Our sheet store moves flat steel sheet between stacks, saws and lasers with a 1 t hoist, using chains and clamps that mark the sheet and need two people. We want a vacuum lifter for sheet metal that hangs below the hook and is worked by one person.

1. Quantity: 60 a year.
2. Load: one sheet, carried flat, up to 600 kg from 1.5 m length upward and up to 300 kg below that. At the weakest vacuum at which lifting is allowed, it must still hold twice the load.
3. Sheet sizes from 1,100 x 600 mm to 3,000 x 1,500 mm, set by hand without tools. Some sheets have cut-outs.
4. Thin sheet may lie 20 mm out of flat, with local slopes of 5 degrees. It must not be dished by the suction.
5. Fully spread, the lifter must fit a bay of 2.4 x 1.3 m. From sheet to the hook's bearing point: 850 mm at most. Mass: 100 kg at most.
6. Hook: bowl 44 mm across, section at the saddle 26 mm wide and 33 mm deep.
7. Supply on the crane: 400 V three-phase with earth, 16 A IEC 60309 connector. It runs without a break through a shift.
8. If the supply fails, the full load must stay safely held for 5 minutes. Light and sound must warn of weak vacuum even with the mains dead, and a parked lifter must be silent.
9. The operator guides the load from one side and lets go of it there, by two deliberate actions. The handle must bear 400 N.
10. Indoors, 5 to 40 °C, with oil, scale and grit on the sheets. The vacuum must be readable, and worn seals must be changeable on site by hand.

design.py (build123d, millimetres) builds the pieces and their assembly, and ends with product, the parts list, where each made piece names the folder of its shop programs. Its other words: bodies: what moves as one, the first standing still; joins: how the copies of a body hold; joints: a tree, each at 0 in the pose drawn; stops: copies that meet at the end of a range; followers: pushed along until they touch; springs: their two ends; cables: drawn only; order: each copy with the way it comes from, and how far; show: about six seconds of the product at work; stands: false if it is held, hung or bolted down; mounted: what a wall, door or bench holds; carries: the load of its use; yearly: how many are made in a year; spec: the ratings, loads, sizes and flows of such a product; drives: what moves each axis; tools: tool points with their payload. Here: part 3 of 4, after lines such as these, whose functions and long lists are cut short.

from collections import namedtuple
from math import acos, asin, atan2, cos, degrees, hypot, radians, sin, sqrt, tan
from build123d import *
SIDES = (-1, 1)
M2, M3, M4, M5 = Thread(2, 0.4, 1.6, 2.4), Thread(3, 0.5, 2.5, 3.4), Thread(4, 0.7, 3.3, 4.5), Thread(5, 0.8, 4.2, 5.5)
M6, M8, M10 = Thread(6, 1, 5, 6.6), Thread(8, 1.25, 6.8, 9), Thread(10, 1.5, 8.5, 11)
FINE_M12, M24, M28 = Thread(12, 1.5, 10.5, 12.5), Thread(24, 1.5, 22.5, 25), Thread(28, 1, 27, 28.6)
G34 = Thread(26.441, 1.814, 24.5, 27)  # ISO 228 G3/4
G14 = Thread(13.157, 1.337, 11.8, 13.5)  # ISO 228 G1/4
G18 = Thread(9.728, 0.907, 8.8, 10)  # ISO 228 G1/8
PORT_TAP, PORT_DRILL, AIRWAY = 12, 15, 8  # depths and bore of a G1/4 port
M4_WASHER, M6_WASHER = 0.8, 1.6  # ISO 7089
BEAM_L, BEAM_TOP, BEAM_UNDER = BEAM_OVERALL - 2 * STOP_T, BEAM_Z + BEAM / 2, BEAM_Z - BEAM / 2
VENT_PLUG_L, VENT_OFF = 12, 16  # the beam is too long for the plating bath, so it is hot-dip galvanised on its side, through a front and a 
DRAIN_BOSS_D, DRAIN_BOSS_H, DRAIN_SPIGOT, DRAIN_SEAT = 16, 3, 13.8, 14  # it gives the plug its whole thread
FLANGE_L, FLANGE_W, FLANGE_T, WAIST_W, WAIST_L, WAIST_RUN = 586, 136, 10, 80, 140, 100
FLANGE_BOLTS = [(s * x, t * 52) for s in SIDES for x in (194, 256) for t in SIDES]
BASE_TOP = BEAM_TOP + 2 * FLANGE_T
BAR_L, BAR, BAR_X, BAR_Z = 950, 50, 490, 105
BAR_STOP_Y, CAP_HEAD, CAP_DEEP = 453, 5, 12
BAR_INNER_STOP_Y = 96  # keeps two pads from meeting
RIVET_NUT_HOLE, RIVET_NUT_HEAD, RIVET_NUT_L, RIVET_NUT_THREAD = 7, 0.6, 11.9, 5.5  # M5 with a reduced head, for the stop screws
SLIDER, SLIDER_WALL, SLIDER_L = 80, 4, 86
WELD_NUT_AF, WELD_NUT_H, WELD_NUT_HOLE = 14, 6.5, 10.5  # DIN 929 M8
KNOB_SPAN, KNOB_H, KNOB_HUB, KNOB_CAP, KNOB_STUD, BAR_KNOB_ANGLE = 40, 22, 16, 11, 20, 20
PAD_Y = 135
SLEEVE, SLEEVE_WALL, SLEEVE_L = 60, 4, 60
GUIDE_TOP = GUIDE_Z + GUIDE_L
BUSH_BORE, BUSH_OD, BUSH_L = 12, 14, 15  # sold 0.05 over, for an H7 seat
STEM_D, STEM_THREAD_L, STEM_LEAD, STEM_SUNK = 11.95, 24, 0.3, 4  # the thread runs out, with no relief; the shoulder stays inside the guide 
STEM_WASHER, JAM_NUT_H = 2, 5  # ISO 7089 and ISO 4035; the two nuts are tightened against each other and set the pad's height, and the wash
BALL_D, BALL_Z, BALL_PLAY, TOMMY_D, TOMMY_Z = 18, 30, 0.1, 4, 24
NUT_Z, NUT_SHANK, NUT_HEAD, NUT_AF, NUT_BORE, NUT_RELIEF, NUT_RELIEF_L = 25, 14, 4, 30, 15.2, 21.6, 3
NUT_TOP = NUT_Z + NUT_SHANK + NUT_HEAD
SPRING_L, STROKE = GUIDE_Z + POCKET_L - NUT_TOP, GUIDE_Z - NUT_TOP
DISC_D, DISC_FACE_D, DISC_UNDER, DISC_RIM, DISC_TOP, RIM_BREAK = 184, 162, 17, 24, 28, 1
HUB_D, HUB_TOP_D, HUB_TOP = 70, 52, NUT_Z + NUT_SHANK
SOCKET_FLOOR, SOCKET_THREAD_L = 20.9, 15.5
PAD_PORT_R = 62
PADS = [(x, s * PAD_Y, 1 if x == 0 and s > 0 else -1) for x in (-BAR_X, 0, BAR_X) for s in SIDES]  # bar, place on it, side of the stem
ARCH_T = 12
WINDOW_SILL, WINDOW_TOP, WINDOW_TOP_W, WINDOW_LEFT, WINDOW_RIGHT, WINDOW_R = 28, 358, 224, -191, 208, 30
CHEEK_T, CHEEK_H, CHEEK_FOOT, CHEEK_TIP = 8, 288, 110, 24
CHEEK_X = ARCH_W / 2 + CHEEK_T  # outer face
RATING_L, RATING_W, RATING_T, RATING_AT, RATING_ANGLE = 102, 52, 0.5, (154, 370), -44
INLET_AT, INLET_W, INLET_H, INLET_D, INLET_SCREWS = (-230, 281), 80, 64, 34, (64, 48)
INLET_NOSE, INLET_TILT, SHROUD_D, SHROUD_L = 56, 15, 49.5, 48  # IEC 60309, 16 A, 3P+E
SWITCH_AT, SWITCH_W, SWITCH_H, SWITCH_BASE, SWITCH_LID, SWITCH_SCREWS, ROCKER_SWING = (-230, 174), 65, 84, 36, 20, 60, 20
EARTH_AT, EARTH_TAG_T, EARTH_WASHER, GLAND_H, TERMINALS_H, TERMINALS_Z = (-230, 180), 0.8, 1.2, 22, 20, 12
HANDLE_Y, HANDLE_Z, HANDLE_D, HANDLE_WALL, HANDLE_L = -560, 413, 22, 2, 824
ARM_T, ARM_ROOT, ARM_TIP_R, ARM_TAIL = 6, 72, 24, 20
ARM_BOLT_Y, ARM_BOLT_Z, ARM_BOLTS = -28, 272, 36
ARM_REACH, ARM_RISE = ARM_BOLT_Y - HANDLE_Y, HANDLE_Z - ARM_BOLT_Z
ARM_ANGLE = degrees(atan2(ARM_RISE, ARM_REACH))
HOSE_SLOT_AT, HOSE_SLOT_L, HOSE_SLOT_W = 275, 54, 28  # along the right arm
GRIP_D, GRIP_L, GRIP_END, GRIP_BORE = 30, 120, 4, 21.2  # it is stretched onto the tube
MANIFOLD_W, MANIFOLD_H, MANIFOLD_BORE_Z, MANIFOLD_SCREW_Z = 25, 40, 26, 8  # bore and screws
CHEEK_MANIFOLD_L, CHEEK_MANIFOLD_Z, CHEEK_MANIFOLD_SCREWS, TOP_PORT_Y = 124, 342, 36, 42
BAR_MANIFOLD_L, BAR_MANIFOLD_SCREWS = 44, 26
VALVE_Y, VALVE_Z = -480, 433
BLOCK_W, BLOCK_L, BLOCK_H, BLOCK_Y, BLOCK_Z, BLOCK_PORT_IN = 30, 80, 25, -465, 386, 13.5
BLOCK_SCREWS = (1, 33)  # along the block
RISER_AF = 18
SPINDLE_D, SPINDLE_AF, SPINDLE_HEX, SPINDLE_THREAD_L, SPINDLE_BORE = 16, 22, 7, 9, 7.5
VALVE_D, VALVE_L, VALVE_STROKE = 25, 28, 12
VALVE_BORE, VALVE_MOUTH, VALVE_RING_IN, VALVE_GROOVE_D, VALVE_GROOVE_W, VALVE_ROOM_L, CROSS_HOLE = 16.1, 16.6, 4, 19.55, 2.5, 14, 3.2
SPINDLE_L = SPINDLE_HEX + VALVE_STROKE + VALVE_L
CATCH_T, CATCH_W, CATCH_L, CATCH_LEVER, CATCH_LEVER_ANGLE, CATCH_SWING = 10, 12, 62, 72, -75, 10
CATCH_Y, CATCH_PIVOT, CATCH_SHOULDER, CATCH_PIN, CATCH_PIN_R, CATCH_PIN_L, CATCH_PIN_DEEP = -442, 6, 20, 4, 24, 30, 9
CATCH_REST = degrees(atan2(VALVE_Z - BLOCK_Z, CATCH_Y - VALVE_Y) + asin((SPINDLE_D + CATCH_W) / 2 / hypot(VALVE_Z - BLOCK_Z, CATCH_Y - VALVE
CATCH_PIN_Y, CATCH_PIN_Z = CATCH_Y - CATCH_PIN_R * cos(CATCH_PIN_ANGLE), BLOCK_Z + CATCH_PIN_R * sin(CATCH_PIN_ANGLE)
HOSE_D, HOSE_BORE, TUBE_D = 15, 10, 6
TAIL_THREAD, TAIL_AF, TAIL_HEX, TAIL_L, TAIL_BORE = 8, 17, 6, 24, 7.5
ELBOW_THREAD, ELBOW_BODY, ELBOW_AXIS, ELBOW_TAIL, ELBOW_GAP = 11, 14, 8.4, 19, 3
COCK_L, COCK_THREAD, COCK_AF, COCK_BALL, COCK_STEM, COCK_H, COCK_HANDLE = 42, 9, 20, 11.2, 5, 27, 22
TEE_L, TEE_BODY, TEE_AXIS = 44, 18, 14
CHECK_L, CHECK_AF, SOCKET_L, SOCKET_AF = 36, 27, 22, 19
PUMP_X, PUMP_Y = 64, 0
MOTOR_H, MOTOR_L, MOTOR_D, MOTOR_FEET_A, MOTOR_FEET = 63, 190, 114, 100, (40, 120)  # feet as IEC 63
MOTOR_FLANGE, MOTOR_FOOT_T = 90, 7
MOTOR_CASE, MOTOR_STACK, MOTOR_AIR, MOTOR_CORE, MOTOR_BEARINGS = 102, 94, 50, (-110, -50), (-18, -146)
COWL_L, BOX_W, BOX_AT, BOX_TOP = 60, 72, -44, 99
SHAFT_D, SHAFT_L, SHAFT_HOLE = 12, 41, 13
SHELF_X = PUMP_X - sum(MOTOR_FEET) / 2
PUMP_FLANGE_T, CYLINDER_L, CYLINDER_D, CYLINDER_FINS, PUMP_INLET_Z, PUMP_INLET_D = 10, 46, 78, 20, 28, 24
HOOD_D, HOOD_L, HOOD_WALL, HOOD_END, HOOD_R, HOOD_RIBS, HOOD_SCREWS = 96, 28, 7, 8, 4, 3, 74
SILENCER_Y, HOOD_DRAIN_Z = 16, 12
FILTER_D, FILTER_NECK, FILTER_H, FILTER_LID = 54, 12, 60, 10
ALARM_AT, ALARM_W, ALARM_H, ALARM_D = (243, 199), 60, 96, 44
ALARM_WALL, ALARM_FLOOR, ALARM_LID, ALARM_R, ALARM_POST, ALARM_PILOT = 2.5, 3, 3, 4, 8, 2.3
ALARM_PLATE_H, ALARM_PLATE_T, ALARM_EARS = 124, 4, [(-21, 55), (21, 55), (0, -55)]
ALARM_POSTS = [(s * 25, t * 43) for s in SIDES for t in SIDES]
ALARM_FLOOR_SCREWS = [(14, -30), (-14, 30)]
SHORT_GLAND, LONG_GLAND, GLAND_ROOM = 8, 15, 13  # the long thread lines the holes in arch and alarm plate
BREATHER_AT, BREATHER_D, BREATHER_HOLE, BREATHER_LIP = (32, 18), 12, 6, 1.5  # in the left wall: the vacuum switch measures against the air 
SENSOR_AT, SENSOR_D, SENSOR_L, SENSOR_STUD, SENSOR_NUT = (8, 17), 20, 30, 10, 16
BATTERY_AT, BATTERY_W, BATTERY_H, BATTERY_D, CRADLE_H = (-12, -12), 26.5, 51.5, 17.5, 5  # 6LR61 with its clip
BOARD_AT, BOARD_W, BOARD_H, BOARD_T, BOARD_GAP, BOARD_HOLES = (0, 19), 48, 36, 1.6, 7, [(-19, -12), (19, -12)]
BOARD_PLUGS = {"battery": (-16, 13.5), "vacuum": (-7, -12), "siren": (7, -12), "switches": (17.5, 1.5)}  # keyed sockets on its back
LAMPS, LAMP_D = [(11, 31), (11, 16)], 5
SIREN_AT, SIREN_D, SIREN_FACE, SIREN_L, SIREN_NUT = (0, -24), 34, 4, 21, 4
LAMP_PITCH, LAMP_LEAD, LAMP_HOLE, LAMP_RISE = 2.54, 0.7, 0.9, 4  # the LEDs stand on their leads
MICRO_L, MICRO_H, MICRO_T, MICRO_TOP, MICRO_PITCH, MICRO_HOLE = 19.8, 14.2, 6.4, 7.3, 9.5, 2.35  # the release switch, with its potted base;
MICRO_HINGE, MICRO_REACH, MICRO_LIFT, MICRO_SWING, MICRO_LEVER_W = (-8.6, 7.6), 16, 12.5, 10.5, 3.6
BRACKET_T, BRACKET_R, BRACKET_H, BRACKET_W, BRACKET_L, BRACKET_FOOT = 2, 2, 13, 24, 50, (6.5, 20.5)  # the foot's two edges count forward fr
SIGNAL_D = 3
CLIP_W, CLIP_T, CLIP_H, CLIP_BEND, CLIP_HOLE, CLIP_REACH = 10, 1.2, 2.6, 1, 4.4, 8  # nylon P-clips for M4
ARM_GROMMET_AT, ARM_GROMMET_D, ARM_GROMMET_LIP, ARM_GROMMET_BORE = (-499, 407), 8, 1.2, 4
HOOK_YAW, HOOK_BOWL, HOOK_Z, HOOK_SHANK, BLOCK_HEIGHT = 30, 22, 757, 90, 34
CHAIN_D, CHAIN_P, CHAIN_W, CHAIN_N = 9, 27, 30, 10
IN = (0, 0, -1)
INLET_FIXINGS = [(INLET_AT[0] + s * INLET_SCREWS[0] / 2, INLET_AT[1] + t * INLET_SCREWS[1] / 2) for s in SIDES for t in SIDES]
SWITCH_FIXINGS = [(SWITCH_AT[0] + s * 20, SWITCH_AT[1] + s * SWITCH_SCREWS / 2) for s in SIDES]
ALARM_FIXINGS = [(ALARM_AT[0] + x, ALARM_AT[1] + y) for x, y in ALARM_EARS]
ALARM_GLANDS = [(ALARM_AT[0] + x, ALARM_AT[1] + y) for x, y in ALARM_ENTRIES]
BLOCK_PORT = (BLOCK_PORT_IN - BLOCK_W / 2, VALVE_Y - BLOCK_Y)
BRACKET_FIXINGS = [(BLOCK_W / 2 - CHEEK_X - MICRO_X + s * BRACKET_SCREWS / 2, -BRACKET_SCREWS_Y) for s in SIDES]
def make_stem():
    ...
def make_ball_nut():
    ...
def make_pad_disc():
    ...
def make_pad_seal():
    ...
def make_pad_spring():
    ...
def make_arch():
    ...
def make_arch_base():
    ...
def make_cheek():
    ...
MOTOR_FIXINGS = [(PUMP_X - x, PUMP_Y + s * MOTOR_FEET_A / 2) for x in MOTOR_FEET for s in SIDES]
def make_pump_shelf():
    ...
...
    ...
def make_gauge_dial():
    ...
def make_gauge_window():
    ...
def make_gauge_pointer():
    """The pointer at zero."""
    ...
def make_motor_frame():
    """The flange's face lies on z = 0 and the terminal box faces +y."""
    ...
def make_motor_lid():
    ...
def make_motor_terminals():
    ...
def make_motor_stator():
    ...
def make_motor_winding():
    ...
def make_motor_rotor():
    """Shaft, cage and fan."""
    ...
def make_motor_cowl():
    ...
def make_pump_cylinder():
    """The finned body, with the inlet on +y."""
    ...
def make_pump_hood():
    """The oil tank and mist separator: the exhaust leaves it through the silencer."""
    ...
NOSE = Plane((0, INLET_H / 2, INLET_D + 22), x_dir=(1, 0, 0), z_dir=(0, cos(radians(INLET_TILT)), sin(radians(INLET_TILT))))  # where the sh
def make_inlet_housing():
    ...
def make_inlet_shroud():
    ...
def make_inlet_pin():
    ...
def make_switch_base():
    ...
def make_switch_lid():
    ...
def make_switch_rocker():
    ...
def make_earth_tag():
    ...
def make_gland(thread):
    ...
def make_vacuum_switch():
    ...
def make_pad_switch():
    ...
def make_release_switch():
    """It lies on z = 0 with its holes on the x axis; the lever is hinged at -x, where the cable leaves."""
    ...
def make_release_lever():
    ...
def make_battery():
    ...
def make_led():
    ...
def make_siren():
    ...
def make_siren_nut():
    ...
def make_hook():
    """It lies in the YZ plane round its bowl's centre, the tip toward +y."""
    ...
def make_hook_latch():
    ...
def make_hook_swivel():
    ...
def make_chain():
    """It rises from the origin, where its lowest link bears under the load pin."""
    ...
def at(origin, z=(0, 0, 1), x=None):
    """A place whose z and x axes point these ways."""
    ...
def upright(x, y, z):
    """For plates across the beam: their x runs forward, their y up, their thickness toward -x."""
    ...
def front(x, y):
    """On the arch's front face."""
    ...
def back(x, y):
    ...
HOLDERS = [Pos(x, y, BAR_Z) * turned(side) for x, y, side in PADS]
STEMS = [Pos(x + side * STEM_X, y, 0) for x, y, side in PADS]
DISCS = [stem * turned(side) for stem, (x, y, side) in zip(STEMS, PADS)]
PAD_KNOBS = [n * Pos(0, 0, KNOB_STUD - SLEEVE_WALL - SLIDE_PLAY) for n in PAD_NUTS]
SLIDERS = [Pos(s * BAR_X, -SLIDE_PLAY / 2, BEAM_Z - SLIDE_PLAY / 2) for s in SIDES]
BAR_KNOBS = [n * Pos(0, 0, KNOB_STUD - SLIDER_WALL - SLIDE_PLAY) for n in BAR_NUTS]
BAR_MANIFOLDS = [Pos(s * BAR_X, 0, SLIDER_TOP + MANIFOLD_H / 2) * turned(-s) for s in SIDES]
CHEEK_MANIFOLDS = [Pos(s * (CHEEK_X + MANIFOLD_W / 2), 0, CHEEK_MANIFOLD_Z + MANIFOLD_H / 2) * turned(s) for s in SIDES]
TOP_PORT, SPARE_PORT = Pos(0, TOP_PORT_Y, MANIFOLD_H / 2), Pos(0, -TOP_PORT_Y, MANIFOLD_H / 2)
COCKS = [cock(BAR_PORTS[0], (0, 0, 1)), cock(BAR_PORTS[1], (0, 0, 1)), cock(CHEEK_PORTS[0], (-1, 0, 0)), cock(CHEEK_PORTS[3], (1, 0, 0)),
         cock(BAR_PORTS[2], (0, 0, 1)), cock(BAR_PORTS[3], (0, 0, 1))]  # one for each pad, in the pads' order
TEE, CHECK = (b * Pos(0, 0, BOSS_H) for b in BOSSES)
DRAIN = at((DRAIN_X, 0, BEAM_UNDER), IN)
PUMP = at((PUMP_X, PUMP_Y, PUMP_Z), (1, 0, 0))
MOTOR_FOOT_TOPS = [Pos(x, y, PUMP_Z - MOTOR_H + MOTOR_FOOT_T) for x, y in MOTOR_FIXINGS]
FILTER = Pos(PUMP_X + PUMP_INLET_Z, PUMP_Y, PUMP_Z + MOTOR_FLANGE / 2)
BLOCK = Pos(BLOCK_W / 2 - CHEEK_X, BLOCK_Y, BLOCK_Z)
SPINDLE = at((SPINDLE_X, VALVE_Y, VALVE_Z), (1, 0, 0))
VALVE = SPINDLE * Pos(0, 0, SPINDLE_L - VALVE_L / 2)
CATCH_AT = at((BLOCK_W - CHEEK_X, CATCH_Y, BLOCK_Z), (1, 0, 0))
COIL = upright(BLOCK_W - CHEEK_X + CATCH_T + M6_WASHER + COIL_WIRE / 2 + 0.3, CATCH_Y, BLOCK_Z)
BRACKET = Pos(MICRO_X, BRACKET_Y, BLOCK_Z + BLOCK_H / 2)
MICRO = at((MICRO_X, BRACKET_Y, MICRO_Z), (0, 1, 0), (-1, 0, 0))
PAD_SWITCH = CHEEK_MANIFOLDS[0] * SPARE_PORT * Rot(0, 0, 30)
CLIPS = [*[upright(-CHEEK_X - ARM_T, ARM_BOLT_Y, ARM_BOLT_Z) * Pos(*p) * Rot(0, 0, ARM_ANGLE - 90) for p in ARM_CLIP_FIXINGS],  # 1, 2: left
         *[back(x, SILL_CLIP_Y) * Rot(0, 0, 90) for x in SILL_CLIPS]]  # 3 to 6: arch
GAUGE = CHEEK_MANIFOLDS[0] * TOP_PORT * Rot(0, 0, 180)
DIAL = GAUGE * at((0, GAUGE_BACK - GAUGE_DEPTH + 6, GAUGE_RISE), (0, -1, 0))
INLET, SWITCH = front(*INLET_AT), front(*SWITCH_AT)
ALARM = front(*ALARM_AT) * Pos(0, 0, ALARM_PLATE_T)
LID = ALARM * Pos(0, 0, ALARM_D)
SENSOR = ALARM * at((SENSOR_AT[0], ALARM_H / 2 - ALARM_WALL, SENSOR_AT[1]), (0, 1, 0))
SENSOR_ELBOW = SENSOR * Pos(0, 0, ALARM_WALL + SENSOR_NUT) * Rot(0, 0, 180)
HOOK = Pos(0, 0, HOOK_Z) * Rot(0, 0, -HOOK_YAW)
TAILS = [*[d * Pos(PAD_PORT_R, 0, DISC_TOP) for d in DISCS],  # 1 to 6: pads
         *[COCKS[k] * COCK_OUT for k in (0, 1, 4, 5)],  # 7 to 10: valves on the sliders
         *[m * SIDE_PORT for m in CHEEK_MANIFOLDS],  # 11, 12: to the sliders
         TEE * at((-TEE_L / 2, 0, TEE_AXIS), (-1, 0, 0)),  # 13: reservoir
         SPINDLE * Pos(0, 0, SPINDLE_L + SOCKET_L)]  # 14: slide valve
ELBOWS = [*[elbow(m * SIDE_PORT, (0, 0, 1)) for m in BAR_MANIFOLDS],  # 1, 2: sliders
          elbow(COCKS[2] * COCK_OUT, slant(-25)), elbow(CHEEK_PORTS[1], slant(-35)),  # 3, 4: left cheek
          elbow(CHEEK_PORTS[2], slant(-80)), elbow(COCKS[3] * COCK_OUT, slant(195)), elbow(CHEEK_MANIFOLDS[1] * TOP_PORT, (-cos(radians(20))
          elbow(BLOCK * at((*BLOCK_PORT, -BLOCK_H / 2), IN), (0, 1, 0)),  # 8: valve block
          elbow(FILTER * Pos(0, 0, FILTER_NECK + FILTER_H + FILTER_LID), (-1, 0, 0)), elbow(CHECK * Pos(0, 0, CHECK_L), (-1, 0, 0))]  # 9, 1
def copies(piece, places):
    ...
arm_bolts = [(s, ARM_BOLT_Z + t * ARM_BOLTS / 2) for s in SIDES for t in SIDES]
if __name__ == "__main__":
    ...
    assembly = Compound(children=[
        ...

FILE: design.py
        *copies(make_stem(), [p * Pos(0, 0, BALL_Z) for p in STEMS]),  # Stem
        *copies(make_ring(10.5, 20, STEM_WASHER), [p * Pos(0, 0, GUIDE_TOP) for p in STEMS]),  # Stem washer
        *copies(make_nut(10, 16, JAM_NUT_H), [p * Pos(0, 0, GUIDE_TOP + STEM_WASHER) for p in STEMS]),  # Jam nut
        *copies(make_nut(10, 16, 8.4, collar=3), [p * Pos(0, 0, GUIDE_TOP + STEM_WASHER + JAM_NUT_H) for p in STEMS]),  # Stem nut
        *copies(make_pad_spring(), [p * Pos(0, 0, NUT_TOP) for p in STEMS]),  # Pad spring
        *copies(make_ball_nut(), [p * Pos(0, 0, NUT_Z) for p in STEMS]),  # Ball nut
        *copies(make_pad_disc(), DISCS),  # Pad disc
        *copies(make_pad_seal(), DISCS),  # Pad seal
        *copies(make_port_screen(), [p * Pos(PAD_PORT_R, 0, DISC_UNDER) for p in DISCS]),  # Port screen
        Pos(0, 0, BEAM_TOP + FLANGE_T) * make_arch_base(),  # Arch base-1
        front(0, 0) * Pos(0, 0, -ARCH_T) * make_arch(),  # Arch-1
        *copies(make_cheek(), [upright(x, 0, BASE_TOP) for x in (CHEEK_T - CHEEK_X, CHEEK_X)]),  # Cheek
        Pos(SHELF_X, PUMP_Y, BASE_TOP + WINDOW_SILL) * make_pump_shelf(),  # Pump shelf-1
        front(*RATING_AT) * Rot(0, 0, RATING_ANGLE) * make_rating_plate(),  # Rating plate-1
        *copies(make_flange_bolt(35), [Pos(x, y, BASE_TOP) for x, y in FLANGE_BOLTS]),  # Flange bolt
        *copies(make_flange_bolt(30), [at((s * (CHEEK_X + ARM_T), ARM_BOLT_Y, z), (s, 0, 0)) for s, z in arm_bolts]),  # Arm bolt
        *copies(make_nut(10, 15, 10, flange=21.8), [at((x, y, BEAM_TOP), IN) for x, y in FLANGE_BOLTS] + [at((s * (CHEEK_X - CHEEK_T), ARM_BOLT_Y, z), (-s, 0, 0)) for s, z in arm_bolts]),  # Flange nut
        upright(-CHEEK_X, ARM_BOLT_Y, ARM_BOLT_Z) * make_left_arm(),  # Left arm-1
        upright(CHEEK_X + ARM_T, ARM_BOLT_Y, ARM_BOLT_Z) * make_right_arm(),  # Right arm-1
        upright(CHEEK_X + ARM_T, ARM_BOLT_Y, ARM_BOLT_Z) * Pos(HOSE_SLOT_AT, HOSE_SLOT_AT * ARM_RISE / ARM_REACH) * Rot(0, 0, ARM_ANGLE) * make_hose_grommet(),  # Hose grommet-1
        Pos(0, HANDLE_Y, HANDLE_Z) * make_handlebar(),  # Handlebar-1
        *copies(make_grip(), [at((s * (HANDLE_L / 2 + GRIP_END - GRIP_L), HANDLE_Y, HANDLE_Z), (s, 0, 0)) for s in SIDES]),  # Grip
        *copies(make_bar_manifold(), BAR_MANIFOLDS),  # Bar manifold
        *copies(make_cheek_manifold(), CHEEK_MANIFOLDS),  # Cheek manifold
        *copies(make_cap_screw(5, 30), [m * at((MANIFOLD_W / 2, s * pitch / 2, MANIFOLD_SCREW_Z - MANIFOLD_H / 2), (1, 0, 0))
                                        for blocks, pitch in ((BAR_MANIFOLDS, BAR_MANIFOLD_SCREWS), (CHEEK_MANIFOLDS, CHEEK_MANIFOLD_SCREWS)) for m in blocks for s in SIDES]),  # Manifold screw
        *copies(make_cock_body(), COCKS),  # Ball valve
        *copies(make_cock_handle(), COCKS),  # Ball valve handle
        *copies(make_hose_tail(), TAILS),  # Hose tail
        *copies(make_hose_elbow(), ELBOWS),  # Hose elbow
        TEE * make_tee(),  # Tee-1
        TEE * at((TEE_L / 2, 0, TEE_AXIS), (1, 0, 0)) * make_push_in(),  # Push-in fitting-1
        CHECK * make_check_valve(),  # Non-return valve-1
        CHECK * Pos(0, 0, 8) * make_check_poppet(),  # Non-return poppet-1
        *copies(make_drain_plug(), [DRAIN * Pos(0, 0, DRAIN_BOSS_H), PUMP * at((0, -HOOD_D / 2, CYLINDER_L + HOOD_DRAIN_Z), (0, -1, 0))]),  # Drain plug
        GAUGE * make_gauge_case(),  # Gauge-1
        DIAL * make_gauge_dial(),  # Gauge dial-1
        DIAL * Pos(0, 0, 1) * make_gauge_pointer(),  # Gauge pointer-1
        DIAL * Pos(0, 0, 4) * make_gauge_window(),  # Gauge window-1
        BLOCK * make_valve_block(),  # Valve block-1
        *copies(make_cap_screw(5, 16), [at((-CHEEK_X - ARM_T, BLOCK_Y + y, BLOCK_Z), (-1, 0, 0)) for y in BLOCK_SCREWS]),  # Block screw
        *copies(make_block_plug(), [BLOCK * at((BLOCK_PORT[0], -BLOCK_L / 2, 0), (0, -1, 0)), CHEEK_MANIFOLDS[1] * SPARE_PORT]),  # Block plug
        BLOCK * Pos(*BLOCK_PORT, BLOCK_H / 2) * make_riser(),  # Riser-1
        SPINDLE * make_valve_spindle(),  # Valve spindle-1
        VALVE * make_valve_sleeve(),  # Valve sleeve-1
        *copies(make_o_ring(), [VALVE * Pos(0, 0, s * (VALVE_L / 2 - VALVE_RING_IN)) for s in SIDES]),  # O-ring
        SPINDLE * Pos(0, 0, SPINDLE_L) * make_socket(G14, SOCKET_AF, SOCKET_L),  # Valve socket-1
        upright(BLOCK_W - CHEEK_X + CATCH_T, CATCH_Y, BLOCK_Z) * Rot(0, 0, CATCH_REST) * make_valve_catch(),  # Valve catch-1
        CATCH_AT * Pos(0, 0, CATCH_T + 0.2) * make_ring(6.4, 12, M6_WASHER),  # Catch washer-1
        COIL * make_catch_spring(),  # Catch spring-1
        CATCH_AT * make_shoulder_screw(),  # Catch screw-1
        at((BLOCK_W - CHEEK_X + CATCH_PIN_L - CATCH_PIN_DEEP, CATCH_PIN_Y, CATCH_PIN_Z), (1, 0, 0)) * make_spring_pin(CATCH_PIN, CATCH_PIN_L),  # Catch pin-1
        BRACKET * make_switch_bracket(),  # Switch bracket-1
        *copies(make_button_screw(3, 8), [BRACKET * Pos(*p, BRACKET_T) for p in BRACKET_FIXINGS]),  # Bracket screw
        MICRO * make_release_switch(),  # Release switch-1
        MICRO * make_release_lever(),  # Release switch lever-1
        *copies(make_cap_screw(2, 12), [MICRO * Pos(s * MICRO_PITCH / 2, 0, MICRO_T) for s in SIDES]),  # Release switch screw
        MICRO * Pos(0, 0, -2 * BRACKET_T) * make_nut_plate(),  # Nut plate-1
        PAD_SWITCH * make_pad_switch(),  # Pad switch-1
        at((-CHEEK_X - ARM_T, *ARM_GROMMET_AT), (-1, 0, 0)) * make_cable_grommet(),  # Cable grommet-1
        *copies(make_p_clip(SIGNAL_D), CLIPS[:2]),  # Arm clip
        *copies(make_p_clip(2 * SIGNAL_D), CLIPS[2:]),  # Arch clip
        *copies(make_ring(4.3, 9, M4_WASHER), [p * Pos(0, 0, CLIP_H) for p in CLIPS]),  # Clip washer
        *copies(make_button_screw(4, 10), [p * Pos(0, 0, CLIP_H + M4_WASHER) for p in CLIPS]),  # Clip screw
        *copies(make_gland(LONG_GLAND), [back(*p) for p in ALARM_GLANDS]),  # Alarm gland
        PUMP * make_motor_frame(),  # Motor frame-1
        PUMP * at((0, BOX_TOP - 8, BOX_AT), (0, 1, 0)) * make_motor_lid(),  # Motor lid-1
        PUMP * at((0, 58, BOX_AT), (0, 1, 0)) * make_motor_terminals(),  # Motor terminals-1
        PUMP * Pos(0, 0, MOTOR_CORE[0]) * make_motor_stator(),  # Motor stator-1
        *copies(make_motor_winding(), [PUMP * at((0, 0, z), (0, 0, s)) for z, s in zip(MOTOR_CORE, SIDES)]),  # Motor winding
        *copies(make_ring(SHAFT_D, 32, 10), [PUMP * Pos(0, 0, z) for z in MOTOR_BEARINGS]),  # Motor bearing
        PUMP * make_motor_rotor(),  # Motor rotor-1
        PUMP * Pos(0, 0, -MOTOR_L) * make_motor_cowl(),  # Motor cowl-1
        *copies(make_cap_screw(6, 25), [at((x, y, BASE_TOP + WINDOW_SILL), IN) for x, y in MOTOR_FIXINGS]),  # Motor screw
        *copies(make_ring(6.4, 12, M6_WASHER), MOTOR_FOOT_TOPS),  # Motor washer
        *copies(make_nut(6, 10, 5.2, collar=1.8), [p * Pos(0, 0, M6_WASHER) for p in MOTOR_FOOT_TOPS]),  # Motor nut
        PUMP * make_pump_cylinder(),  # Pump cylinder-1
        PUMP * Pos(0, 0, CYLINDER_L) * make_pump_hood(),  # Pump hood-1
        PUMP * Pos(0, SILENCER_Y, CYLINDER_L + HOOD_L) * make_silencer(),  # Silencer-1
        FILTER * make_filter_can(),  # Filter can-1
        FILTER * Pos(0, 0, FILTER_NECK + 4) * make_filter_cartridge(),  # Filter cartridge-1
        FILTER * Pos(0, 0, FILTER_NECK + FILTER_H) * make_filter_lid(),  # Filter lid-1
        INLET * make_inlet_housing(),  # Inlet housing-1
        INLET * Location(NOSE) * make_inlet_shroud(),  # Inlet shroud-1
        *copies(make_inlet_pin(), [INLET * Location(NOSE) * Rot(0, 0, 90 * k) * Pos(10.75, 0, SHROUD_L - 37) for k in range(4)]),  # Inlet pin
        *copies(make_cap_screw(4, 40), [front(*p) * Pos(0, 0, INLET_D - 4) for p in INLET_FIXINGS]),  # Inlet screw
        SWITCH * make_switch_base(),  # Switch base-1
        SWITCH * Pos(0, 0, SWITCH_BASE) * make_switch_lid(),  # Switch lid-1
        SWITCH * Pos(0, 0, SWITCH_BASE + SWITCH_LID - 5) * Rot(ROCKER_SWING / 2, 0, 0) * make_switch_rocker(),  # Switch rocker-1
        *copies(make_cap_screw(4, 20), [back(*p) for p in SWITCH_FIXINGS]),  # Switch screw
        back(*EARTH_AT) * make_earth_tag(),  # Earth tag-1
        back(*EARTH_AT) * Pos(0, 0, EARTH_TAG_T) * make_ring(5.1, 9.2, EARTH_WASHER),  # Earth washer-1
        back(*EARTH_AT) * Pos(0, 0, EARTH_TAG_T + EARTH_WASHER) * make_button_screw(5, 10),  # Earth screw-1
        back(*INLET_AT) * make_gland(SHORT_GLAND),  # Earth gland-1
        front(*ALARM_AT) * make_alarm_plate(),  # Alarm plate-1
        *copies(make_button_screw(5, 10), [front(*p) * Pos(0, 0, ALARM_PLATE_T) for p in ALARM_FIXINGS]),  # Alarm screw
        ALARM * make_alarm_box(),  # Alarm box-1
        *copies(make_button_screw(3, 6), [ALARM * Pos(*p, ALARM_FLOOR) for p in ALARM_FLOOR_SCREWS]),  # Box screw
        ALARM * at((-ALARM_W / 2, *BREATHER_AT), (-1, 0, 0)) * make_breather(),  # Breather-1
        SENSOR * make_vacuum_switch(),  # Vacuum switch-1

        SENSOR * Pos(0, 0, ALARM_WALL) * make_socket(G18, 14, SENSOR_NUT),  # Switch socket-1
        SENSOR_ELBOW * make_push_in_elbow(),  # Push-in elbow-1
        ALARM * Pos(*BATTERY_AT, ALARM_FLOOR) * make_battery(),  # Battery-1
        LID * make_alarm_lid(),  # Alarm lid-1
        LID * Pos(*BOARD_AT, -BOARD_GAP - BOARD_T) * make_alarm_board(),  # Alarm board-1
        *copies(make_tapping_screw(9.5), [LID * at((*p, -BOARD_GAP - BOARD_T), IN) for p in BOARD_FIXINGS]),  # Board screw
        LID * Pos(*LAMPS[0], LAMP_RISE - BOARD_GAP) * make_led(),  # Red lamp-1
        LID * Pos(*LAMPS[1], LAMP_RISE - BOARD_GAP) * make_led(),  # Green lamp-1
        LID * Pos(*SIREN_AT, ALARM_LID) * make_siren(),  # Siren-1
        LID * Pos(*SIREN_AT, -SIREN_NUT) * make_siren_nut(),  # Siren nut-1
        *copies(make_insert(), [LID * Pos(*p) for p in ALARM_POSTS]),  # Lid insert
        *copies(make_button_screw(3, 8), [LID * Pos(*p, ALARM_LID) for p in ALARM_POSTS]),  # Lid screw
        HOOK * make_hook(),  # Hook-1
        HOOK * make_hook_latch(),  # Hook latch-1
        Pos(0, 0, HOOK_Z + HOOK_SHANK) * Rot(0, 0, 45) * make_hook_swivel(),  # Hook swivel-1
        Pos(0, 0, HOOK_Z + HOOK_SHANK + BLOCK_HEIGHT - 11 - CHAIN_D / 2) * Rot(0, 0, 45) * make_chain(),  # Chain-1
    ])


# ================================================================ the product
def names(piece, *numbers):
    return [f"{piece}-{n}" for n in numbers]


def first(piece, count):
    return names(piece, *range(1, count + 1))


def xyz(place, *offset):
    return [round(v, 3) for v in (place * Pos(*offset or (0, 0, 0))).position]


def way(place, *direction):
    return [round(b - a, 5) for a, b in zip(place.position, (place * Pos(*direction or (0, 0, 1))).position)]


def male(thread, start, end):
    return {"male": True, "d": thread.d, "pitch": thread.pitch, "from": list(start), "to": list(end)}


def female(thread, start, end):
    return {**male(thread, start, end), "male": False}


def made(folder, material, finish, **more):
    return {"folder": folder, "material": material, "finish": finish, **more}


def bought(name, material, finish, grams, *threads, **more):
    return {"bought": name, "material": material, "finish": finish, "grams": grams, **({"threads": list(threads)} if threads else {}), **more}


def put(what, start=None, travel=30, **more):
    return {"put": [what] if isinstance(what, str) else what, **({"from": list(start), "travel": travel} if start else {}), **more}


STEEL, S355, ALU, BRASS = "mild steel S235", "structural steel S355", "aluminium 6061-T6", "brass C360"
ZINC, BLUE, BLACK = "zinc steel", "#1226a8 paint", "black paint"
STUD = male(G14, (0, 0, 0), (0, 0, -TAIL_THREAD))
PUMP_NAME = "oil-lubricated rotary vane vacuum pump with motor, 5 m3/h, vacuum limiter set to -80 kPa, continuous duty S1, 0.25 kW, 2780 rpm, 230/400 V, 0.7 A, IP55"
VALVE_NAME = "hand slide valve 3/2, G1/4, for vacuum, ribbed sleeve"
COCK = "vacuum shut-off ball valve G1/4, male to female, bore 8, short wing handle"
GAUGE_NAME = "vacuum gauge 63, -100 to 0 kPa, stainless case, G1/4 below"
FILTER_NAME = "vacuum inlet filter G1/4 with paper cartridge, 8 m3/h"
CHECK_NAME = "vacuum non-return valve G1/4, male to female"
INLET_NAME = "wall inlet IEC 60309, 16 A 400 V, 3P+E, IP44, with phase changer and cable gland"
SWITCH_NAME = "3-pole rocker switch with thermal cut-out for a motor of 0.7 A, 400 V, in a surface box IP55 with cable glands"
SIREN_NAME = "panel piezo siren with its own driver, 100 dB at 1 m, 6 to 15 V, 40 mA, M28 x 1, with ring nut"
MICRO_NAME = "sealed subminiature microswitch with roller lever, 20 x 10, gold contact, 0.1 A 30 V, IP67, with a cable of 2 m"
HOIST = "the hoist's swivel hook 1 t with safety latch, on grade 8 chain 9 x 27"

PIECES = {
    "Beam": made("beam", STEEL, ZINC), "Beam plug": made("beam_plug", STEEL, ZINC), "Stop plate": made("stop_plate", STEEL, ZINC),
    "Port boss": made("port_boss", STEEL, ZINC), "Drain boss": made("drain_boss", STEEL, ZINC), "Beam flange": made("beam_flange", STEEL, ZINC), "Bar spacer": made("bar_spacer", STEEL, ZINC),
    "Crossbar": made("crossbar", STEEL, ZINC), "Bar plate": made("bar_plate", STEEL, ZINC), "Slider": made("slider", STEEL, ZINC),
    "Manifold lug": made("manifold_lug", STEEL, ZINC), "Pad sleeve": made("pad_sleeve", STEEL, ZINC), "Stem guide": made("stem_guide", STEEL, ZINC),
    "Stem": made("stem", "steel C45", ZINC), "Pad spring": made("pad_spring", "spring steel", ZINC),
    "Ball nut": made("ball_nut", BRASS, "nickel", threads=[male(M24, (0, 0, 0), (0, 0, NUT_SHANK - NUT_RELIEF_L))]),
    "Pad disc": made("pad_disc", ALU, "aluminium", threads=[female(M24, (0, 0, HUB_TOP), (0, 0, HUB_TOP - SOCKET_THREAD_L))]),
    "Pad seal": made("pad_seal", "rubber NBR", "black rubber"),
    "Arch base": made("arch_base", STEEL, BLUE), "Arch": made("arch", S355, BLUE), "Cheek": made("cheek", STEEL, BLUE), "Pump shelf": made("pump_shelf", STEEL, BLUE),
    "Rating plate": made("rating_plate", "aluminium 5052-H32", "aluminium"),
    "Left arm": made("left_arm", S355, BLUE), "Right arm": made("right_arm", S355, BLUE), "Handlebar": made("handlebar", STEEL, BLUE),
    "Bar manifold": made("bar_manifold", ALU, "aluminium"), "Cheek manifold": made("cheek_manifold", ALU, "aluminium"), "Valve block": made("valve_block", ALU, "aluminium"),
    "Valve catch": made("valve_catch", STEEL, ZINC), "Catch spring": made("catch_spring", "stainless spring steel 301", "stainless steel"), "Switch bracket": made("switch_bracket", STEEL, ZINC),
    "Alarm plate": made("alarm_plate", STEEL, ZINC), "Alarm box": made("alarm_box", "PETG", "black plastic"), "Alarm lid": made("alarm_lid", "PETG", "black plastic"),
    "Alarm board": made("alarm_board", "FR4", "green"), "Nut plate": made("nut_plate", STEEL, ZINC),
    **{piece: {"bought": size, **({"finish": ZINC} if piece.endswith(("screw", "nut", "washer")) else {})} for piece, size in {
        "Stop plate screw": "ISO7380 M5x10", "Bar stop screw": "ISO4762 M5x12", "Stem washer": "ISO7089 M10", "Jam nut": "ISO4035 M10", "Stem nut": "ISO7040 M10", "Manifold screw": "ISO4762 M5x30",
        "Block screw": "ISO4762 M5x16", "Catch washer": "ISO7089 M6", "Motor screw": "ISO4762 M6x25", "Motor washer": "ISO7089 M6", "Motor nut": "ISO7040 M6",
        "Inlet screw": "ISO4762 M4x40", "Switch screw": "ISO4762 M4x20", "Earth screw": "ISO7380 M5x10", "Alarm screw": "ISO7380 M5x10", "Box screw": "ISO7380 M3x6",
        "Board screw": "TAPPING 2.9x9.5", "Lid insert": "INSERT M3x6", "Lid screw": "ISO7380 M3x8", "Bracket screw": "ISO7380 M3x8", "Release switch screw": "ISO4762 M2x12", "Clip washer": "ISO7089 M4",
        "Clip screw": "ISO7380 M4x10"}.items()},
    **{piece: bought(f"hex flange bolt M10 x {length}, class 8.8, zinc plated, DIN 6921", "steel, class 8.8", ZINC, grams, male(M10, (0, 0, -3), (0, 0, -length)))
       for piece, length, grams in (("Flange bolt", 35, 35), ("Arm bolt", 30, 32))},
    "Flange nut": bought("serrated flange nut M10, class 8, zinc plated, DIN 6923", "steel, class 8", ZINC, 13, female(M10, (0, 0, 0), (0, 0, 10))),
    "Rivet nut": bought("blind rivet nut M5, reduced head, sheet 0.5-3, steel", "zinc steel", ZINC, 1.6, female(M5, (0, 0, RIVET_NUT_THREAD - RIVET_NUT_L), (0, 0, -RIVET_NUT_L))),
    "Weld nut": bought("hexagon weld nut M8, DIN 929", STEEL, ZINC, 6, female(M8, (0, 0, -0.8), (0, 0, WELD_NUT_H))),
    "Wing screw": bought("wing knob 40 with steel stud M8 x 20", "PA6-GF30 on steel", "black plastic", 18, male(M8, (0, 0, 0), (0, 0, -KNOB_STUD))),
    "Catch screw": bought("shoulder screw 6 x 20, M5, ISO 7379, 12.9", "alloy steel 12.9", "blackened steel", 8, male(M5, (0, 0, 0), (0, 0, -9.5))),
    "Catch pin": bought("slotted spring pin ISO 8752 4 x 30, heavy duty, 11.24 kN", "spring steel", "oiled spring steel", 1.7),
    "Bar cap": bought("ribbed end plug for tube 50 x 50 x 3", "polyethylene", "black plastic", 14),
    "Grip": bought("handlebar grip 120 for tube 22", "rubber", "black rubber", 48),
    "Hose grommet": bought("oval grommet for a slot 54 x 28 in 6 mm plate", "rubber", "black rubber", 4),
    "Cable grommet": bought("round grommet for a hole of 8 in 6 mm plate, bore 4", "rubber", "black rubber", 0.7, flexible=True),
    "Breather": bought("push-in membrane breather for a hole of 6 in a 2.5 mm wall", "silicone", "white rubber", 0.3),
    "Arm clip": bought("nylon P-clip 3 mm, 10 wide, M4, black", "PA6", "black plastic", 0.5, flexible=True),
    "Arch clip": bought("nylon P-clip 6 mm, 10 wide, M4, black", "PA6", "black plastic", 0.65, flexible=True),
    "Guide bush": bought("wrapped composite bush 12 x 14 x 15", "mild steel strip with sintered bronze and PTFE lining", "tin-plated steel", 4.6),
    "Port screen": bought("press-in filter disc 16 x 2, sintered mesh, 100 um", "stainless steel 304", "stainless steel", 1),
    "Hose tail": bought("hose barb fitting G1/4, hose 10 mm, straight, brass, with hose clip", "brass", "nickel", 32, STUD),
    "Hose elbow": bought("elbow hose barb fitting R1/4, hose 10 mm, brass, with hose clip", "brass", "nickel", 42, {**male(G14, (0, 0, 0), (0, 0, -ELBOW_THREAD)), "taper": "1:16"}),
    "Ball valve": bought(COCK, "brass", "nickel", 62, male(G14, (-COCK_L / 2, 0, 0), (COCK_THREAD - COCK_L / 2, 0, 0)), female(G14, (COCK_L / 2, 0, 0), (COCK_L / 2 - COCK_THREAD - 1, 0, 0))),
    "Ball valve handle": bought(COCK, "aluminium", BLACK, 7),
    "Tee": bought("branch tee G1/4, male branch, female run", "brass", "nickel", 60, STUD, *[female(G14, (s * TEE_L / 2, 0, TEE_AXIS), (s * (TEE_L / 2 - 11), 0, TEE_AXIS)) for s in SIDES]),
    "Riser": bought("long elbow G1/4, male to female", "brass", "nickel", 65, STUD,
                    female(G14, (RISER_AF / 2, 0, VALVE_Z - BLOCK_Z - BLOCK_H / 2), (RISER_AF / 2 - 10, 0, VALVE_Z - BLOCK_Z - BLOCK_H / 2))),
    "Valve spindle": bought(VALVE_NAME, "brass", "nickel", 75, *[male(G14, (0, 0, z), (0, 0, z + s * SPINDLE_THREAD_L)) for z, s in ((0, -1), (SPINDLE_L, 1))]),
    "Valve sleeve": bought(VALVE_NAME, "aluminium", "#b8182a anodised", 18), "O-ring": bought(VALVE_NAME, "rubber NBR", "black rubber", 0.2),
    "Valve socket": bought("hexagon socket fitting G1/4", "brass", "nickel", 32, female(G14, (0, 0, 0), (0, 0, SOCKET_L))),
    "Switch socket": bought("hexagon socket fitting G1/8", "brass", "nickel", 13, female(G18, (0, 0, 0), (0, 0, SENSOR_NUT))),
    "Push-in fitting": bought("push-in pneumatic fitting G1/4, 6 mm tube, straight, with a fixed orifice of 0.5, 10 bar", "brass", "nickel", 18, STUD),
    "Push-in elbow": bought("push-in elbow G1/8, 6 mm tube, swivelling, 10 bar", "brass", "nickel", 16, male(G18, (0, 0, 0), (0, 0, -6))),
    "Non-return valve": bought(CHECK_NAME, "brass", "brass", 120, STUD, female(G14, (0, 0, CHECK_L), (0, 0, CHECK_L - 11))),
    "Non-return poppet": bought(CHECK_NAME, "acetal (POM)", "white plastic", 1),
    "Drain plug": bought("hexagon head plug R1/8", "steel", "blackened steel", 7, {**male(G18, (0, 0, 0), (0, 0, -6)), "taper": "1:16"}),
    "Vent plug": bought("taper screw plug DIN906 R3/4, steel, hexagon socket 12, with thread sealant", "steel", ZINC, 44, {**male(G34, (0, 0, 0), (0, 0, -VENT_PLUG_L)), "taper": "1:16"}),
    "Block plug": bought("screw plug DIN908 G1/4, steel, hexagon socket 6", "steel", "blackened steel", 16, male(G14, (0, 0, 0), (0, 0, -PORT_TAP))),
    "Silencer": bought("exhaust silencer G1/4", "PA6", "red plastic", 9, STUD),
    "Filter can": bought(FILTER_NAME, "steel", "nickel", 150, STUD), "Filter cartridge": bought(FILTER_NAME, "filter paper", "white", 15),
    "Filter lid": bought(FILTER_NAME, "steel", "nickel", 70, female(G14, (0, 0, FILTER_LID), (0, 0, 0))),
    "Gauge": bought(GAUGE_NAME, "stainless steel 304", "stainless steel", 115, male(G14, (0, 0, 0), (0, 0, -11))),
    "Gauge dial": bought(GAUGE_NAME, "aluminium", "white paint", 4), "Gauge pointer": bought(GAUGE_NAME, "aluminium", BLACK, 0.5), "Gauge window": bought(GAUGE_NAME, "PC", "clear", 5),
    "Motor frame": bought(PUMP_NAME, "aluminium", BLACK, 1150),
    "Motor lid": bought(PUMP_NAME, "aluminium", BLACK, 60), "Motor terminals": bought(PUMP_NAME, "bakelite", "brown plastic", 30), "Motor stator": bought(PUMP_NAME, "electrical steel", "steel", 1750),
    "Motor winding": bought(PUMP_NAME, "copper", "copper", 280), "Motor bearing": bought(PUMP_NAME, "bearing steel", "steel", 37), "Motor rotor": bought(PUMP_NAME, "steel C45", "steel", 1000),
    "Motor cowl": bought(PUMP_NAME, "mild steel", BLACK, 130),
    "Pump cylinder": bought(PUMP_NAME, "cast iron", BLACK, 1700, female(G14, (0, MOTOR_FLANGE / 2, PUMP_INLET_Z), (0, MOTOR_FLANGE / 2 - PORT_TAP, PUMP_INLET_Z))),
    "Pump hood": bought(PUMP_NAME, "aluminium", BLACK, 330, female(G14, (0, SILENCER_Y, HOOD_L), (0, SILENCER_Y, HOOD_L - HOOD_END)),
                        female(G18, (0, -HOOD_D / 2, HOOD_DRAIN_Z), (0, HOOD_WALL - HOOD_D / 2, HOOD_DRAIN_Z))),
    "Inlet housing": bought(INLET_NAME, "PA6", "light grey plastic", 130), "Inlet shroud": bought(INLET_NAME, "PA6", "red plastic", 35), "Inlet pin": bought(INLET_NAME, "brass", "nickel", 6),
    "Switch base": bought(SWITCH_NAME, "PC V0", "light grey plastic", 190, *[female(M4, (x - SWITCH_AT[0], y - SWITCH_AT[1], 0), (x - SWITCH_AT[0], y - SWITCH_AT[1], 9)) for x, y in SWITCH_FIXINGS]),
    "Switch lid": bought(SWITCH_NAME, "PC V0", "#2a6fb5 plastic", 45), "Switch rocker": bought(SWITCH_NAME, "PC V0", "white plastic", 5),
    "Earth tag": bought("ring terminal M5 for 1.5 mm2, bare", "copper", "tinned", 1),
    "Earth washer": bought("spring lock washer M5, DIN 127 B, 5.1 x 9.2 x 1.2", "zinc steel", ZINC, 0.4),
    "Earth gland": bought("cable gland M12 x 1.5 for a cable of 2 to 5 mm, nylon, IP68", "PA6", "light grey plastic", 4, male(FINE_M12, (0, 0, 0), (0, 0, -SHORT_GLAND))),
    "Alarm gland": bought("cable gland M12 x 1.5 with a long thread of 15, for a cable of 2 to 5 mm, nylon, IP68", "PA6", "light grey plastic", 5, male(FINE_M12, (0, 0, 0), (0, 0, -LONG_GLAND))),
    "Pad switch": bought("diaphragm vacuum switch G1/4, set to -60 kPa, gold contact that closes under vacuum, 0.1 A 30 V, IP67, with a cable of 1.5 m", "brass", "nickel", 70, STUD),
    "Release switch": bought(MICRO_NAME, "PBT", "black plastic", 3), "Release switch lever": bought(MICRO_NAME, "stainless steel 301", "stainless steel", 0.25),
    "Vacuum switch": bought("electronic vacuum switch G1/8 with analogue output, 0 to -100 kPa, 0.5 to 4.5 V, supply 5 V 5 mA", "brass", "brass", 45, male(G18, (0, 0, 0), (0, 0, SENSOR_STUD))),
    "Battery": bought("alkaline block battery 9 V, 0.55 Ah, with a snap-on lead", "steel", "dark grey paint", 48),
    "Red lamp": bought("leaded red LED, 5 mm milky lens, 2 V 20 mA, 3000 mcd", "epoxy", "#f0d0c8 plastic", 0.3), "Green lamp": bought("leaded green LED, 5 mm milky lens, 2 V 20 mA, 1500 mcd", "epoxy", "#d0e8d0 plastic", 0.3),
    "Siren": bought(SIREN_NAME, "PA6", "black plastic", 18, male(M28, (0, 0, 0), (0, 0, -SIREN_L))), "Siren nut": bought(SIREN_NAME, "PA6", "black plastic", 1.2, female(M28, (0, 0, 0), (0, 0, SIREN_NUT))),
    "Hook": bought(HOIST, "alloy steel", "#2f7a2a paint", 1200),
    "Hook latch": bought(HOIST, "spring steel", "#2c4a22 paint", 10, flexible=True),
    "Hook swivel": bought(HOIST, "alloy steel", "#8a6f5a paint", 280), "Chain": bought(HOIST, "alloy steel", "blackened steel", 480),
}

SIX = range(1, 7)
OUTER = {"left": (1, -1, (1, 2)), "right": (2, 1, (5, 6))}  # number, side, pads
BAR_OF = {k: ("left bar", "frame", "right bar")[(k - 1) // 2] for k in SIX}
X, Y, Z = (1, 0, 0), (0, 1, 0), (0, 0, 1)
minus = lambda v: [-c for c in v]


def pad_steps(k):
    side, n = PADS[k - 1][2], lambda piece: f"{piece}-{k}"
    return [{"group": f"pad {k}", "steps": [put(n("Pad disc")), put(n("Port screen"), minus(Z)), put(n("Pad seal"), minus(Z)), put(n("Stem"), Z), put(n("Ball nut"), Z, 150), put(n("Hose tail"), Z)]},
            {"group": f"holder {k}", "steps": [put(n("Pad sleeve")), put(n("Stem guide"), (side, 0, 0)), put(n("Weld nut"), (-side, 0, 0)), put(n("Guide bush"), minus(Z), 50), put(f"Guide bush-{k + 6}", Z),
                                               put(n("Pad spring"), minus(Z), 70), put(f"@pad {k}", minus(Z), 160), put(n("Stem washer"), Z), put(n("Jam nut"), Z), put(n("Stem nut"), Z)]}]


def fit_holders(pads):
    return [step for k in pads for end in [(0, PADS[k - 1][1] / PAD_Y, 0)] for step in (
        *[put(f"{piece}-{k + 6}", path=[[0, 0, 16], [60, 0, 0]]) for piece in ("Rivet nut", "Bar stop screw")], put(f"@holder {k}", end, BAR_L / 2), put(f"Wing screw-{k}", (-PADS[k - 1][2], 0, 0)),
        put(f"Rivet nut-{k}", Z), put(f"Bar stop screw-{k}", Z), put(f"Bar cap-{k}", end))]


def fit_cock(k):
    return put([f"Ball valve-{k}", f"Ball valve handle-{k}"], way(COCKS[k - 1], *X))


def fit_tail(k):
    return put(f"Hose tail-{k}", way(TAILS[k - 1]))


def fit_elbow(k):
    return put(f"Hose elbow-{k}", way(ELBOWS[k - 1]))


def bar_steps(name):
    n, s, pads = OUTER[name]
    return [{"group": f"{name} valves", "steps": [put(f"Bar manifold-{n}"), fit_elbow(n), *map(fit_cock, pads), fit_tail(5 + 2 * n), fit_tail(6 + 2 * n)]},
            {"group": f"{name} bar", "steps": [put(f"Crossbar-{2 * n - 1}"), put(f"Bar plate-{n}", Z), put(f"Slider-{n}", Z), put(f"Weld nut-{6 + n}", minus(Y)), put(f"Manifold lug-{n}", Z),
                                               put(f"@{name} valves", Z), put(names("Manifold screw", 2 * n - 1, 2 * n), (-s, 0, 0), 40), *fit_holders(pads)]}]


PUMP_PARTS = ["Motor frame-1", "Motor lid-1", "Motor terminals-1", "Motor stator-1", *first("Motor winding", 2), *first("Motor bearing", 2), "Motor rotor-1", "Motor cowl-1", "Pump cylinder-1", "Pump hood-1"]
VALVE_PARTS = ["Valve spindle-1", "Valve sleeve-1", *first("O-ring", 2)]
HOIST_PARTS = ["Chain-1", "Hook swivel-1", "Hook-1", "Hook latch-1"]
ORDER = [  # each weldment is coated when its last piece is welded on, before anything is pressed or screwed into it
    *[step for k in SIX for step in pad_steps(k)], *bar_steps("left"), *bar_steps("right"),
    {"group": "pump", "steps": [put(PUMP_PARTS), put("Silencer-1", X), put("Drain plug-2", minus(Z)), put(["Filter can-1", "Filter cartridge-1", "Filter lid-1"], Z), fit_elbow(9)]},
    {"group": "arch", "steps": [put("Arch base-1"), put("Arch-1", Z), put("Cheek-1", minus(X)), put("Cheek-2", X), put("Pump shelf-1", Z), put("Rating plate-1", minus(Y)),
                                put("@pump", minus(Y), 150), put(first("Motor screw", 4), minus(Z), 26),
                                *[put(names(piece, *pair), path=[[0, 0, lift], [0, s * 60, 0]]) for piece, lift in (("Motor washer", 12.5), ("Motor nut", 10.7)) for s, pair in zip(SIDES, ((1, 3), (2, 4)))]]},
    {"group": "release switch", "steps": [put("Nut plate-1"), put("Switch bracket-1", Y), put(["Release switch-1", "Release switch lever-1"], Y), put(first("Release switch screw", 2), Y)]},
    # Before the catch goes on, and with the sleeve at release, the switch is slid up until it clicks and 0.4 further, and its screws are tightened.
    {"group": "slide valve", "steps": [put("Valve block-1"), put("Block plug-1", minus(Y)), put("Catch pin-1", X), put("Riser-1", Z), fit_elbow(8), put(VALVE_PARTS, X, 50),
                                       put("@release switch", minus(Y), 40), put(first("Bracket screw", 2), Z), put("Valve catch-1", Y, 110),
                                       put("Valve socket-1", X), fit_tail(14), put("Catch washer-1", X), put("Catch spring-1", X), put("Catch screw-1", X, 40)]},
    {"group": "handle", "steps": [put("Handlebar-1"), put("Left arm-1", minus(X), 140), put("Right arm-1", X, 140), put("Grip-1", minus(X), GRIP_L), put("Grip-2", X, GRIP_L),
                                  put("Hose grommet-1", X), put("Cable grommet-1", minus(X)), put("@slide valve", X), put(first("Block screw", 2), minus(X))]},
    {"group": "left manifold", "steps": [put("Cheek manifold-1"), fit_cock(3), fit_elbow(3), fit_elbow(4), fit_tail(11), put(["Gauge-1", "Gauge dial-1", "Gauge pointer-1", "Gauge window-1"], Z), put("Pad switch-1", Z)]},
    {"group": "right manifold", "steps": [put("Cheek manifold-2"), fit_cock(4), fit_elbow(5), fit_elbow(6), fit_elbow(7), fit_tail(12), put("Block plug-2", Z)]},
    {"group": "alarm lid", "steps": [put("Alarm lid-1"), put("Siren-1", minus(Y)), put("Siren nut-1", Y),
                                     {"group": "board", "steps": [put("Alarm board-1"), put(["Red lamp-1", "Green lamp-1"], minus(Y))]}, put("@board", Y), put(first("Board screw", 2), Y)]},
    {"group": "alarm", "steps": [put("Alarm plate-1"), put("Alarm box-1", minus(Y)), put(first("Lid insert", 4), minus(Y)), put(first("Box screw", 2), minus(Y), 60), put("Vacuum switch-1", path=[[0, 0, -12], [0, -60, 0]]),
                                 put("Switch socket-1", Z), put("Push-in elbow-1", Z), put("Breather-1", minus(X))]},
    put("Beam-1"), put("Beam plug-1", minus(X)), put("Beam plug-2", X), put(first("Port boss", 2), minus(Y)), put("Drain boss-1", minus(Z)), put("Bar spacer-1", minus(Z)), put("Crossbar-2", minus(Z)), put("Beam flange-1", Z),
    put("Vent plug-1", minus(X)), put("Vent plug-2", X), put("Drain plug-1", minus(Z)), put("Tee-1", minus(Y)), fit_tail(13), put("Push-in fitting-1", X), put(["Non-return valve-1", "Non-return poppet-1"], minus(Y)), fit_elbow(10),
    put("@arch", Z), put(first("Flange bolt", 8), Z, 40),
    *[put(names("Flange nut", *range(n, 9, 2)), path=[[0, 0, -20], [0, s * 60, 0]]) for n, s in enumerate(SIDES, 1)], *fit_holders((3, 4)),
    put("@left bar", minus(X), 600), put("@right bar", X, 600), put(names("Wing screw", 7, 8), minus(Y)),
    put("Stop plate-1", minus(X)), put("Stop plate-2", X), put(names("Stop plate screw", 1, 2), minus(X)), put(names("Stop plate screw", 3, 4), X),
    put("@handle", minus(Y), 100), put(names("Arm bolt", 1, 2), minus(X), 40), put(names("Arm bolt", 3, 4), X, 40), put(names("Flange nut", 9, 10), X), put(names("Flange nut", 11, 12), minus(X)),
    put("@left manifold", minus(X), 60), put(names("Manifold screw", 5, 6), minus(X), 40), put("@right manifold", X, 60), put(names("Manifold screw", 7, 8), X, 40),
    # Inlet and switch are wired to each other on the bench, and go on and come off as a pair.
    put(["Inlet housing-1", "Inlet shroud-1", *first("Inlet pin", 4), "Switch base-1", "Switch lid-1", "Switch rocker-1"], minus(Y), 70), put(first("Inlet screw", 4), minus(Y), 50),
    put(first("Switch screw", 2), Y), put("Earth gland-1", Y), put("Earth tag-1", Y), put("Earth washer-1", Y), put("Earth screw-1", Y),
    put("@alarm", minus(Y)), put(first("Alarm screw", 3), minus(Y), 60),
    # The two switches' cables are laid in their clips and drawn through the glands; their crimped ends go into one keyed plug before the lid goes on.
    put(first("Alarm gland", 2), Y), *[put(first(piece, 2), minus(X)) for piece in ("Arm clip", "Clip washer", "Clip screw")],
    put(first("Arch clip", 4), Y), *[put(names(piece, 3, 4, 5, 6), Y) for piece in ("Clip washer", "Clip screw")],
    put("Battery-1", minus(Y), 60), put("@alarm lid", minus(Y), 40), put(first("Lid screw", 4), minus(Y)),
    put(HOIST_PARTS, path=[[0, 0, -22], way(HOOK, 0, -24, -24), way(HOOK, 0, -80, 0)]),
]

MOVING = {
    **{f"{name} bar": [f"Slider-{n}", f"Crossbar-{2 * n - 1}", f"Bar plate-{n}", f"Weld nut-{6 + n}", f"Manifold lug-{n}", f"Bar manifold-{n}", f"Hose elbow-{n}", *names("Manifold screw", 2 * n - 1, 2 * n),
                       *names("Hose tail", 5 + 2 * n, 6 + 2 * n), *names("Ball valve", *pads), *names("Bar cap", *pads),
                       *[f"{piece}-{k + more}" for piece in ("Rivet nut", "Bar stop screw") for k in pads for more in (0, 6)]] for name, (n, s, pads) in OUTER.items()},
    **{f"{name} bar lock": [f"Wing screw-{6 + n}"] for name, (n, s, pads) in OUTER.items()},
    **{f"holder {k}": [f"Pad sleeve-{k}", f"Stem guide-{k}", f"Weld nut-{k}", *names("Guide bush", k, k + 6)] for k in SIX},
    **{f"holder lock {k}": [f"Wing screw-{k}"] for k in SIX},
    **{f"stem {k}": [f"Stem-{k}", f"Stem washer-{k}", f"Jam nut-{k}", f"Stem nut-{k}", f"Pad spring-{k}"] for k in SIX},  # the spring rides round the stem, between guide and ball nut
    **{f"pad {k}": [f"Pad disc-{k}", f"Pad seal-{k}", f"Ball nut-{k}", f"Port screen-{k}", f"Hose tail-{k}"] for k in SIX},
    **{f"shut-off {k}": [f"Ball valve handle-{k}"] for k in SIX},
    "rotor": ["Motor rotor-1"], "valve": VALVE_PARTS[1:], "catch": ["Valve catch-1"], "pump switch": ["Switch rocker-1"], "release switch": ["Release switch lever-1"],
}


def put_in(steps):
    return [c for step in steps for c in (put_in(step["steps"]) if "group" in step else step["put"]) if c[0] != "@"]


BAR_RANGE = [FLANGE_L / 2 + SLIDER_L / 2 - BAR_X, BEAM_L / 2 - SLIDER_L / 2 - BAR_X]
HOLDER_RANGE = [y + s * (CAP_HEADS[M5.d] + SLEEVE_L) / 2 - PAD_Y for y, s in ((BAR_INNER_STOP_Y, 1), (BAR_STOP_Y, -1))]
PAD_TILT = round(degrees(acos(STEM_D / 2 / hypot(NUT_BORE / 2, NUT_TOP - BALL_Z)) - atan2(NUT_TOP - BALL_Z, NUT_BORE / 2)), 1)
LANDED = 20  # how far the lifter's own weight presses its springs together
UNLOCK, UNSCREW = 360, 11 * 360  # a wing screw frees its slide after one turn, and is clear of its nut after eleven


def joint(name, kind, on, place, axis, travel=None, **more):
    return {"name": name, "type": kind, "on": on, "moves": more.pop("moves", name), "at": xyz(place), "axis": list(axis), **({"range": travel} if travel else {}), **more}


JOINTS = [
    joint("swing", "hinge", "hook", HOOK, way(HOOK, *X), moves="frame", slack=True, holds_by="load"),  # the eye lies loose in the hook and can rock both ways
    *[j for name, (n, s, pads) in OUTER.items() for j in (
        joint(f"{name} bar", "slide", "frame", SLIDERS[n - 1], (s, 0, 0), BAR_RANGE, after={f"{name} bar lock": UNLOCK}, holds_by=[f"Wing screw-{6 + n}", "Beam-1"]),
        joint(f"{name} bar lock", "screw", f"{name} bar", BAR_KNOBS[n - 1], minus(Y), [0, UNSCREW], pitch=M8.pitch, comes_out=True))],
    *[j for k, (x, y, side) in zip(SIX, PADS) for j in (
        joint(f"holder {k}", "slide", BAR_OF[k], HOLDERS[k - 1], (0, y / PAD_Y, 0), HOLDER_RANGE, after={f"holder lock {k}": UNLOCK}, holds_by=[f"Wing screw-{k}", f"Crossbar-{(k + 1) // 2}"]),
        joint(f"holder lock {k}", "screw", f"holder {k}", PAD_KNOBS[k - 1], (-side, 0, 0), [0, UNSCREW], pitch=M8.pitch, comes_out=True),
        joint(f"stem {k}", "slide", f"holder {k}", STEMS[k - 1] * Pos(0, 0, GUIDE_TOP - BUSH_L), Z, [0, STROKE]),
        joint(f"pad {k}", "ball", f"stem {k}", STEMS[k - 1] * Pos(0, 0, BALL_Z), Z, [-PAD_TILT, PAD_TILT], holds_by=[f"Pad spring-{k}", f"Ball nut-{k}"]),
        joint(f"shut-off {k}", "hinge", BAR_OF[k], COCKS[k - 1], way(COCKS[k - 1], *IN), [0, 90], holds_by=[f"Ball valve handle-{k}", f"Ball valve-{k}"]))],
    joint("pump", "hinge", "frame", PUMP, minus(X), moves="rotor"),
    joint("catch", "hinge", "frame", CATCH_AT, minus(X), [0, CATCH_SWING], holds_by="hand"),
    joint("valve", "slide", "frame", VALVE, minus(X), [0, VALVE_STROKE], after={"catch": CATCH_SWING}, holds_by=["O-ring-1", "Valve spindle-1"]),
    joint("release switch", "hinge", "frame", MICRO * Pos(*MICRO_HINGE, MICRO_T / 2), minus(Y), [0, MICRO_SWING]),
    joint("pump switch", "hinge", "frame", SWITCH * Pos(0, 0, SWITCH_BASE + SWITCH_LID - 5), minus(X), [0, ROCKER_SWING], holds_by=["Switch rocker-1", "Switch lid-1"]),
]


def cable(d, finish, start, between, end):
    """start and end: a body, a point and the way out of the fitting there. The points between are on the start's body unless they name one."""
    stops = [start[:2], *[p if isinstance(p[0], str) else (start[0], p) for p in between], end[:2]]
    chord = lambda a, b: (Vector(b) - Vector(a)).normalized()
    ways = [start[2], *[chord(a[1], b[1]) + chord(b[1], c[1]) for a, b, c in zip(stops, stops[1:], stops[2:])], minus(end[2])]
    return {"d": d, "finish": finish, "through": [[body, list(p), [round(v, 3) for v in Vector(w).normalized()]] for (body, p), w in zip(stops, ways)]}


def tail(body, k):
    return body, xyz(TAILS[k - 1], 0, 0, TAIL_HEX + 10), way(TAILS[k - 1])


def bend(body, k):
    return body, xyz(ELBOWS[k - 1], ELBOW_BODY / 2 + 10, 0, ELBOW_AXIS), way(ELBOWS[k - 1], *X)


def hose(start, between, end):
    return cable(HOSE_D, "#b4c0c8 plastic", start, between, end)


def pad_hose(k, start, between):
    return hose(start, between, tail(f"pad {k}", k))


def board_pin(plug, pin):
    """The pin that lies so far from the middle of one of the board's sockets."""
    x, y = BOARD_PLUGS[plug]
    return "frame", xyz(LID, BOARD_AT[0] + x + pin, BOARD_AT[1] + y, -BOARD_GAP - BOARD_T), way(LID, *IN)


def lead(colour, start, out, between, plug, pin):
    """A core inside the alarm."""
    return cable(1.2, f"{colour} plastic", ("frame", xyz(ALARM, *start), way(ALARM, *out)), [xyz(ALARM, *p) for p in between], board_pin(plug, pin))


def signal(k, start, to_arch, up_arch, inside):
    """A switch's cable of two cores: along the back of the arch, k = 0 above k = 1 in the clips, through its gland, and in a loop to the board."""
    x, y, z = clip_loop(2 * SIGNAL_D)
    clips = [xyz(clip, x + (0.5 - k) * SIGNAL_D, s * CLIP_W / 2, z) for clip in CLIPS[2:] for s in SIDES]
    gland = [xyz(back(*ALARM_GLANDS[k]), 0, 0, z) for z in (GLAND_H + 2, GLAND_H - 2, -ARCH_T, -ARCH_T - ALARM_PLATE_T - ALARM_FLOOR)]
    return cable(SIGNAL_D, "black plastic", ("frame", *start), [*to_arch, *clips, *up_arch, *gland, *[xyz(ALARM, *p) for p in inside]], board_pin("switches", 4 * k - 2))


product = {
    "name": "Six-pad vacuum lifter for sheet metal",
    "yearly": 60,
    "pieces": PIECES,
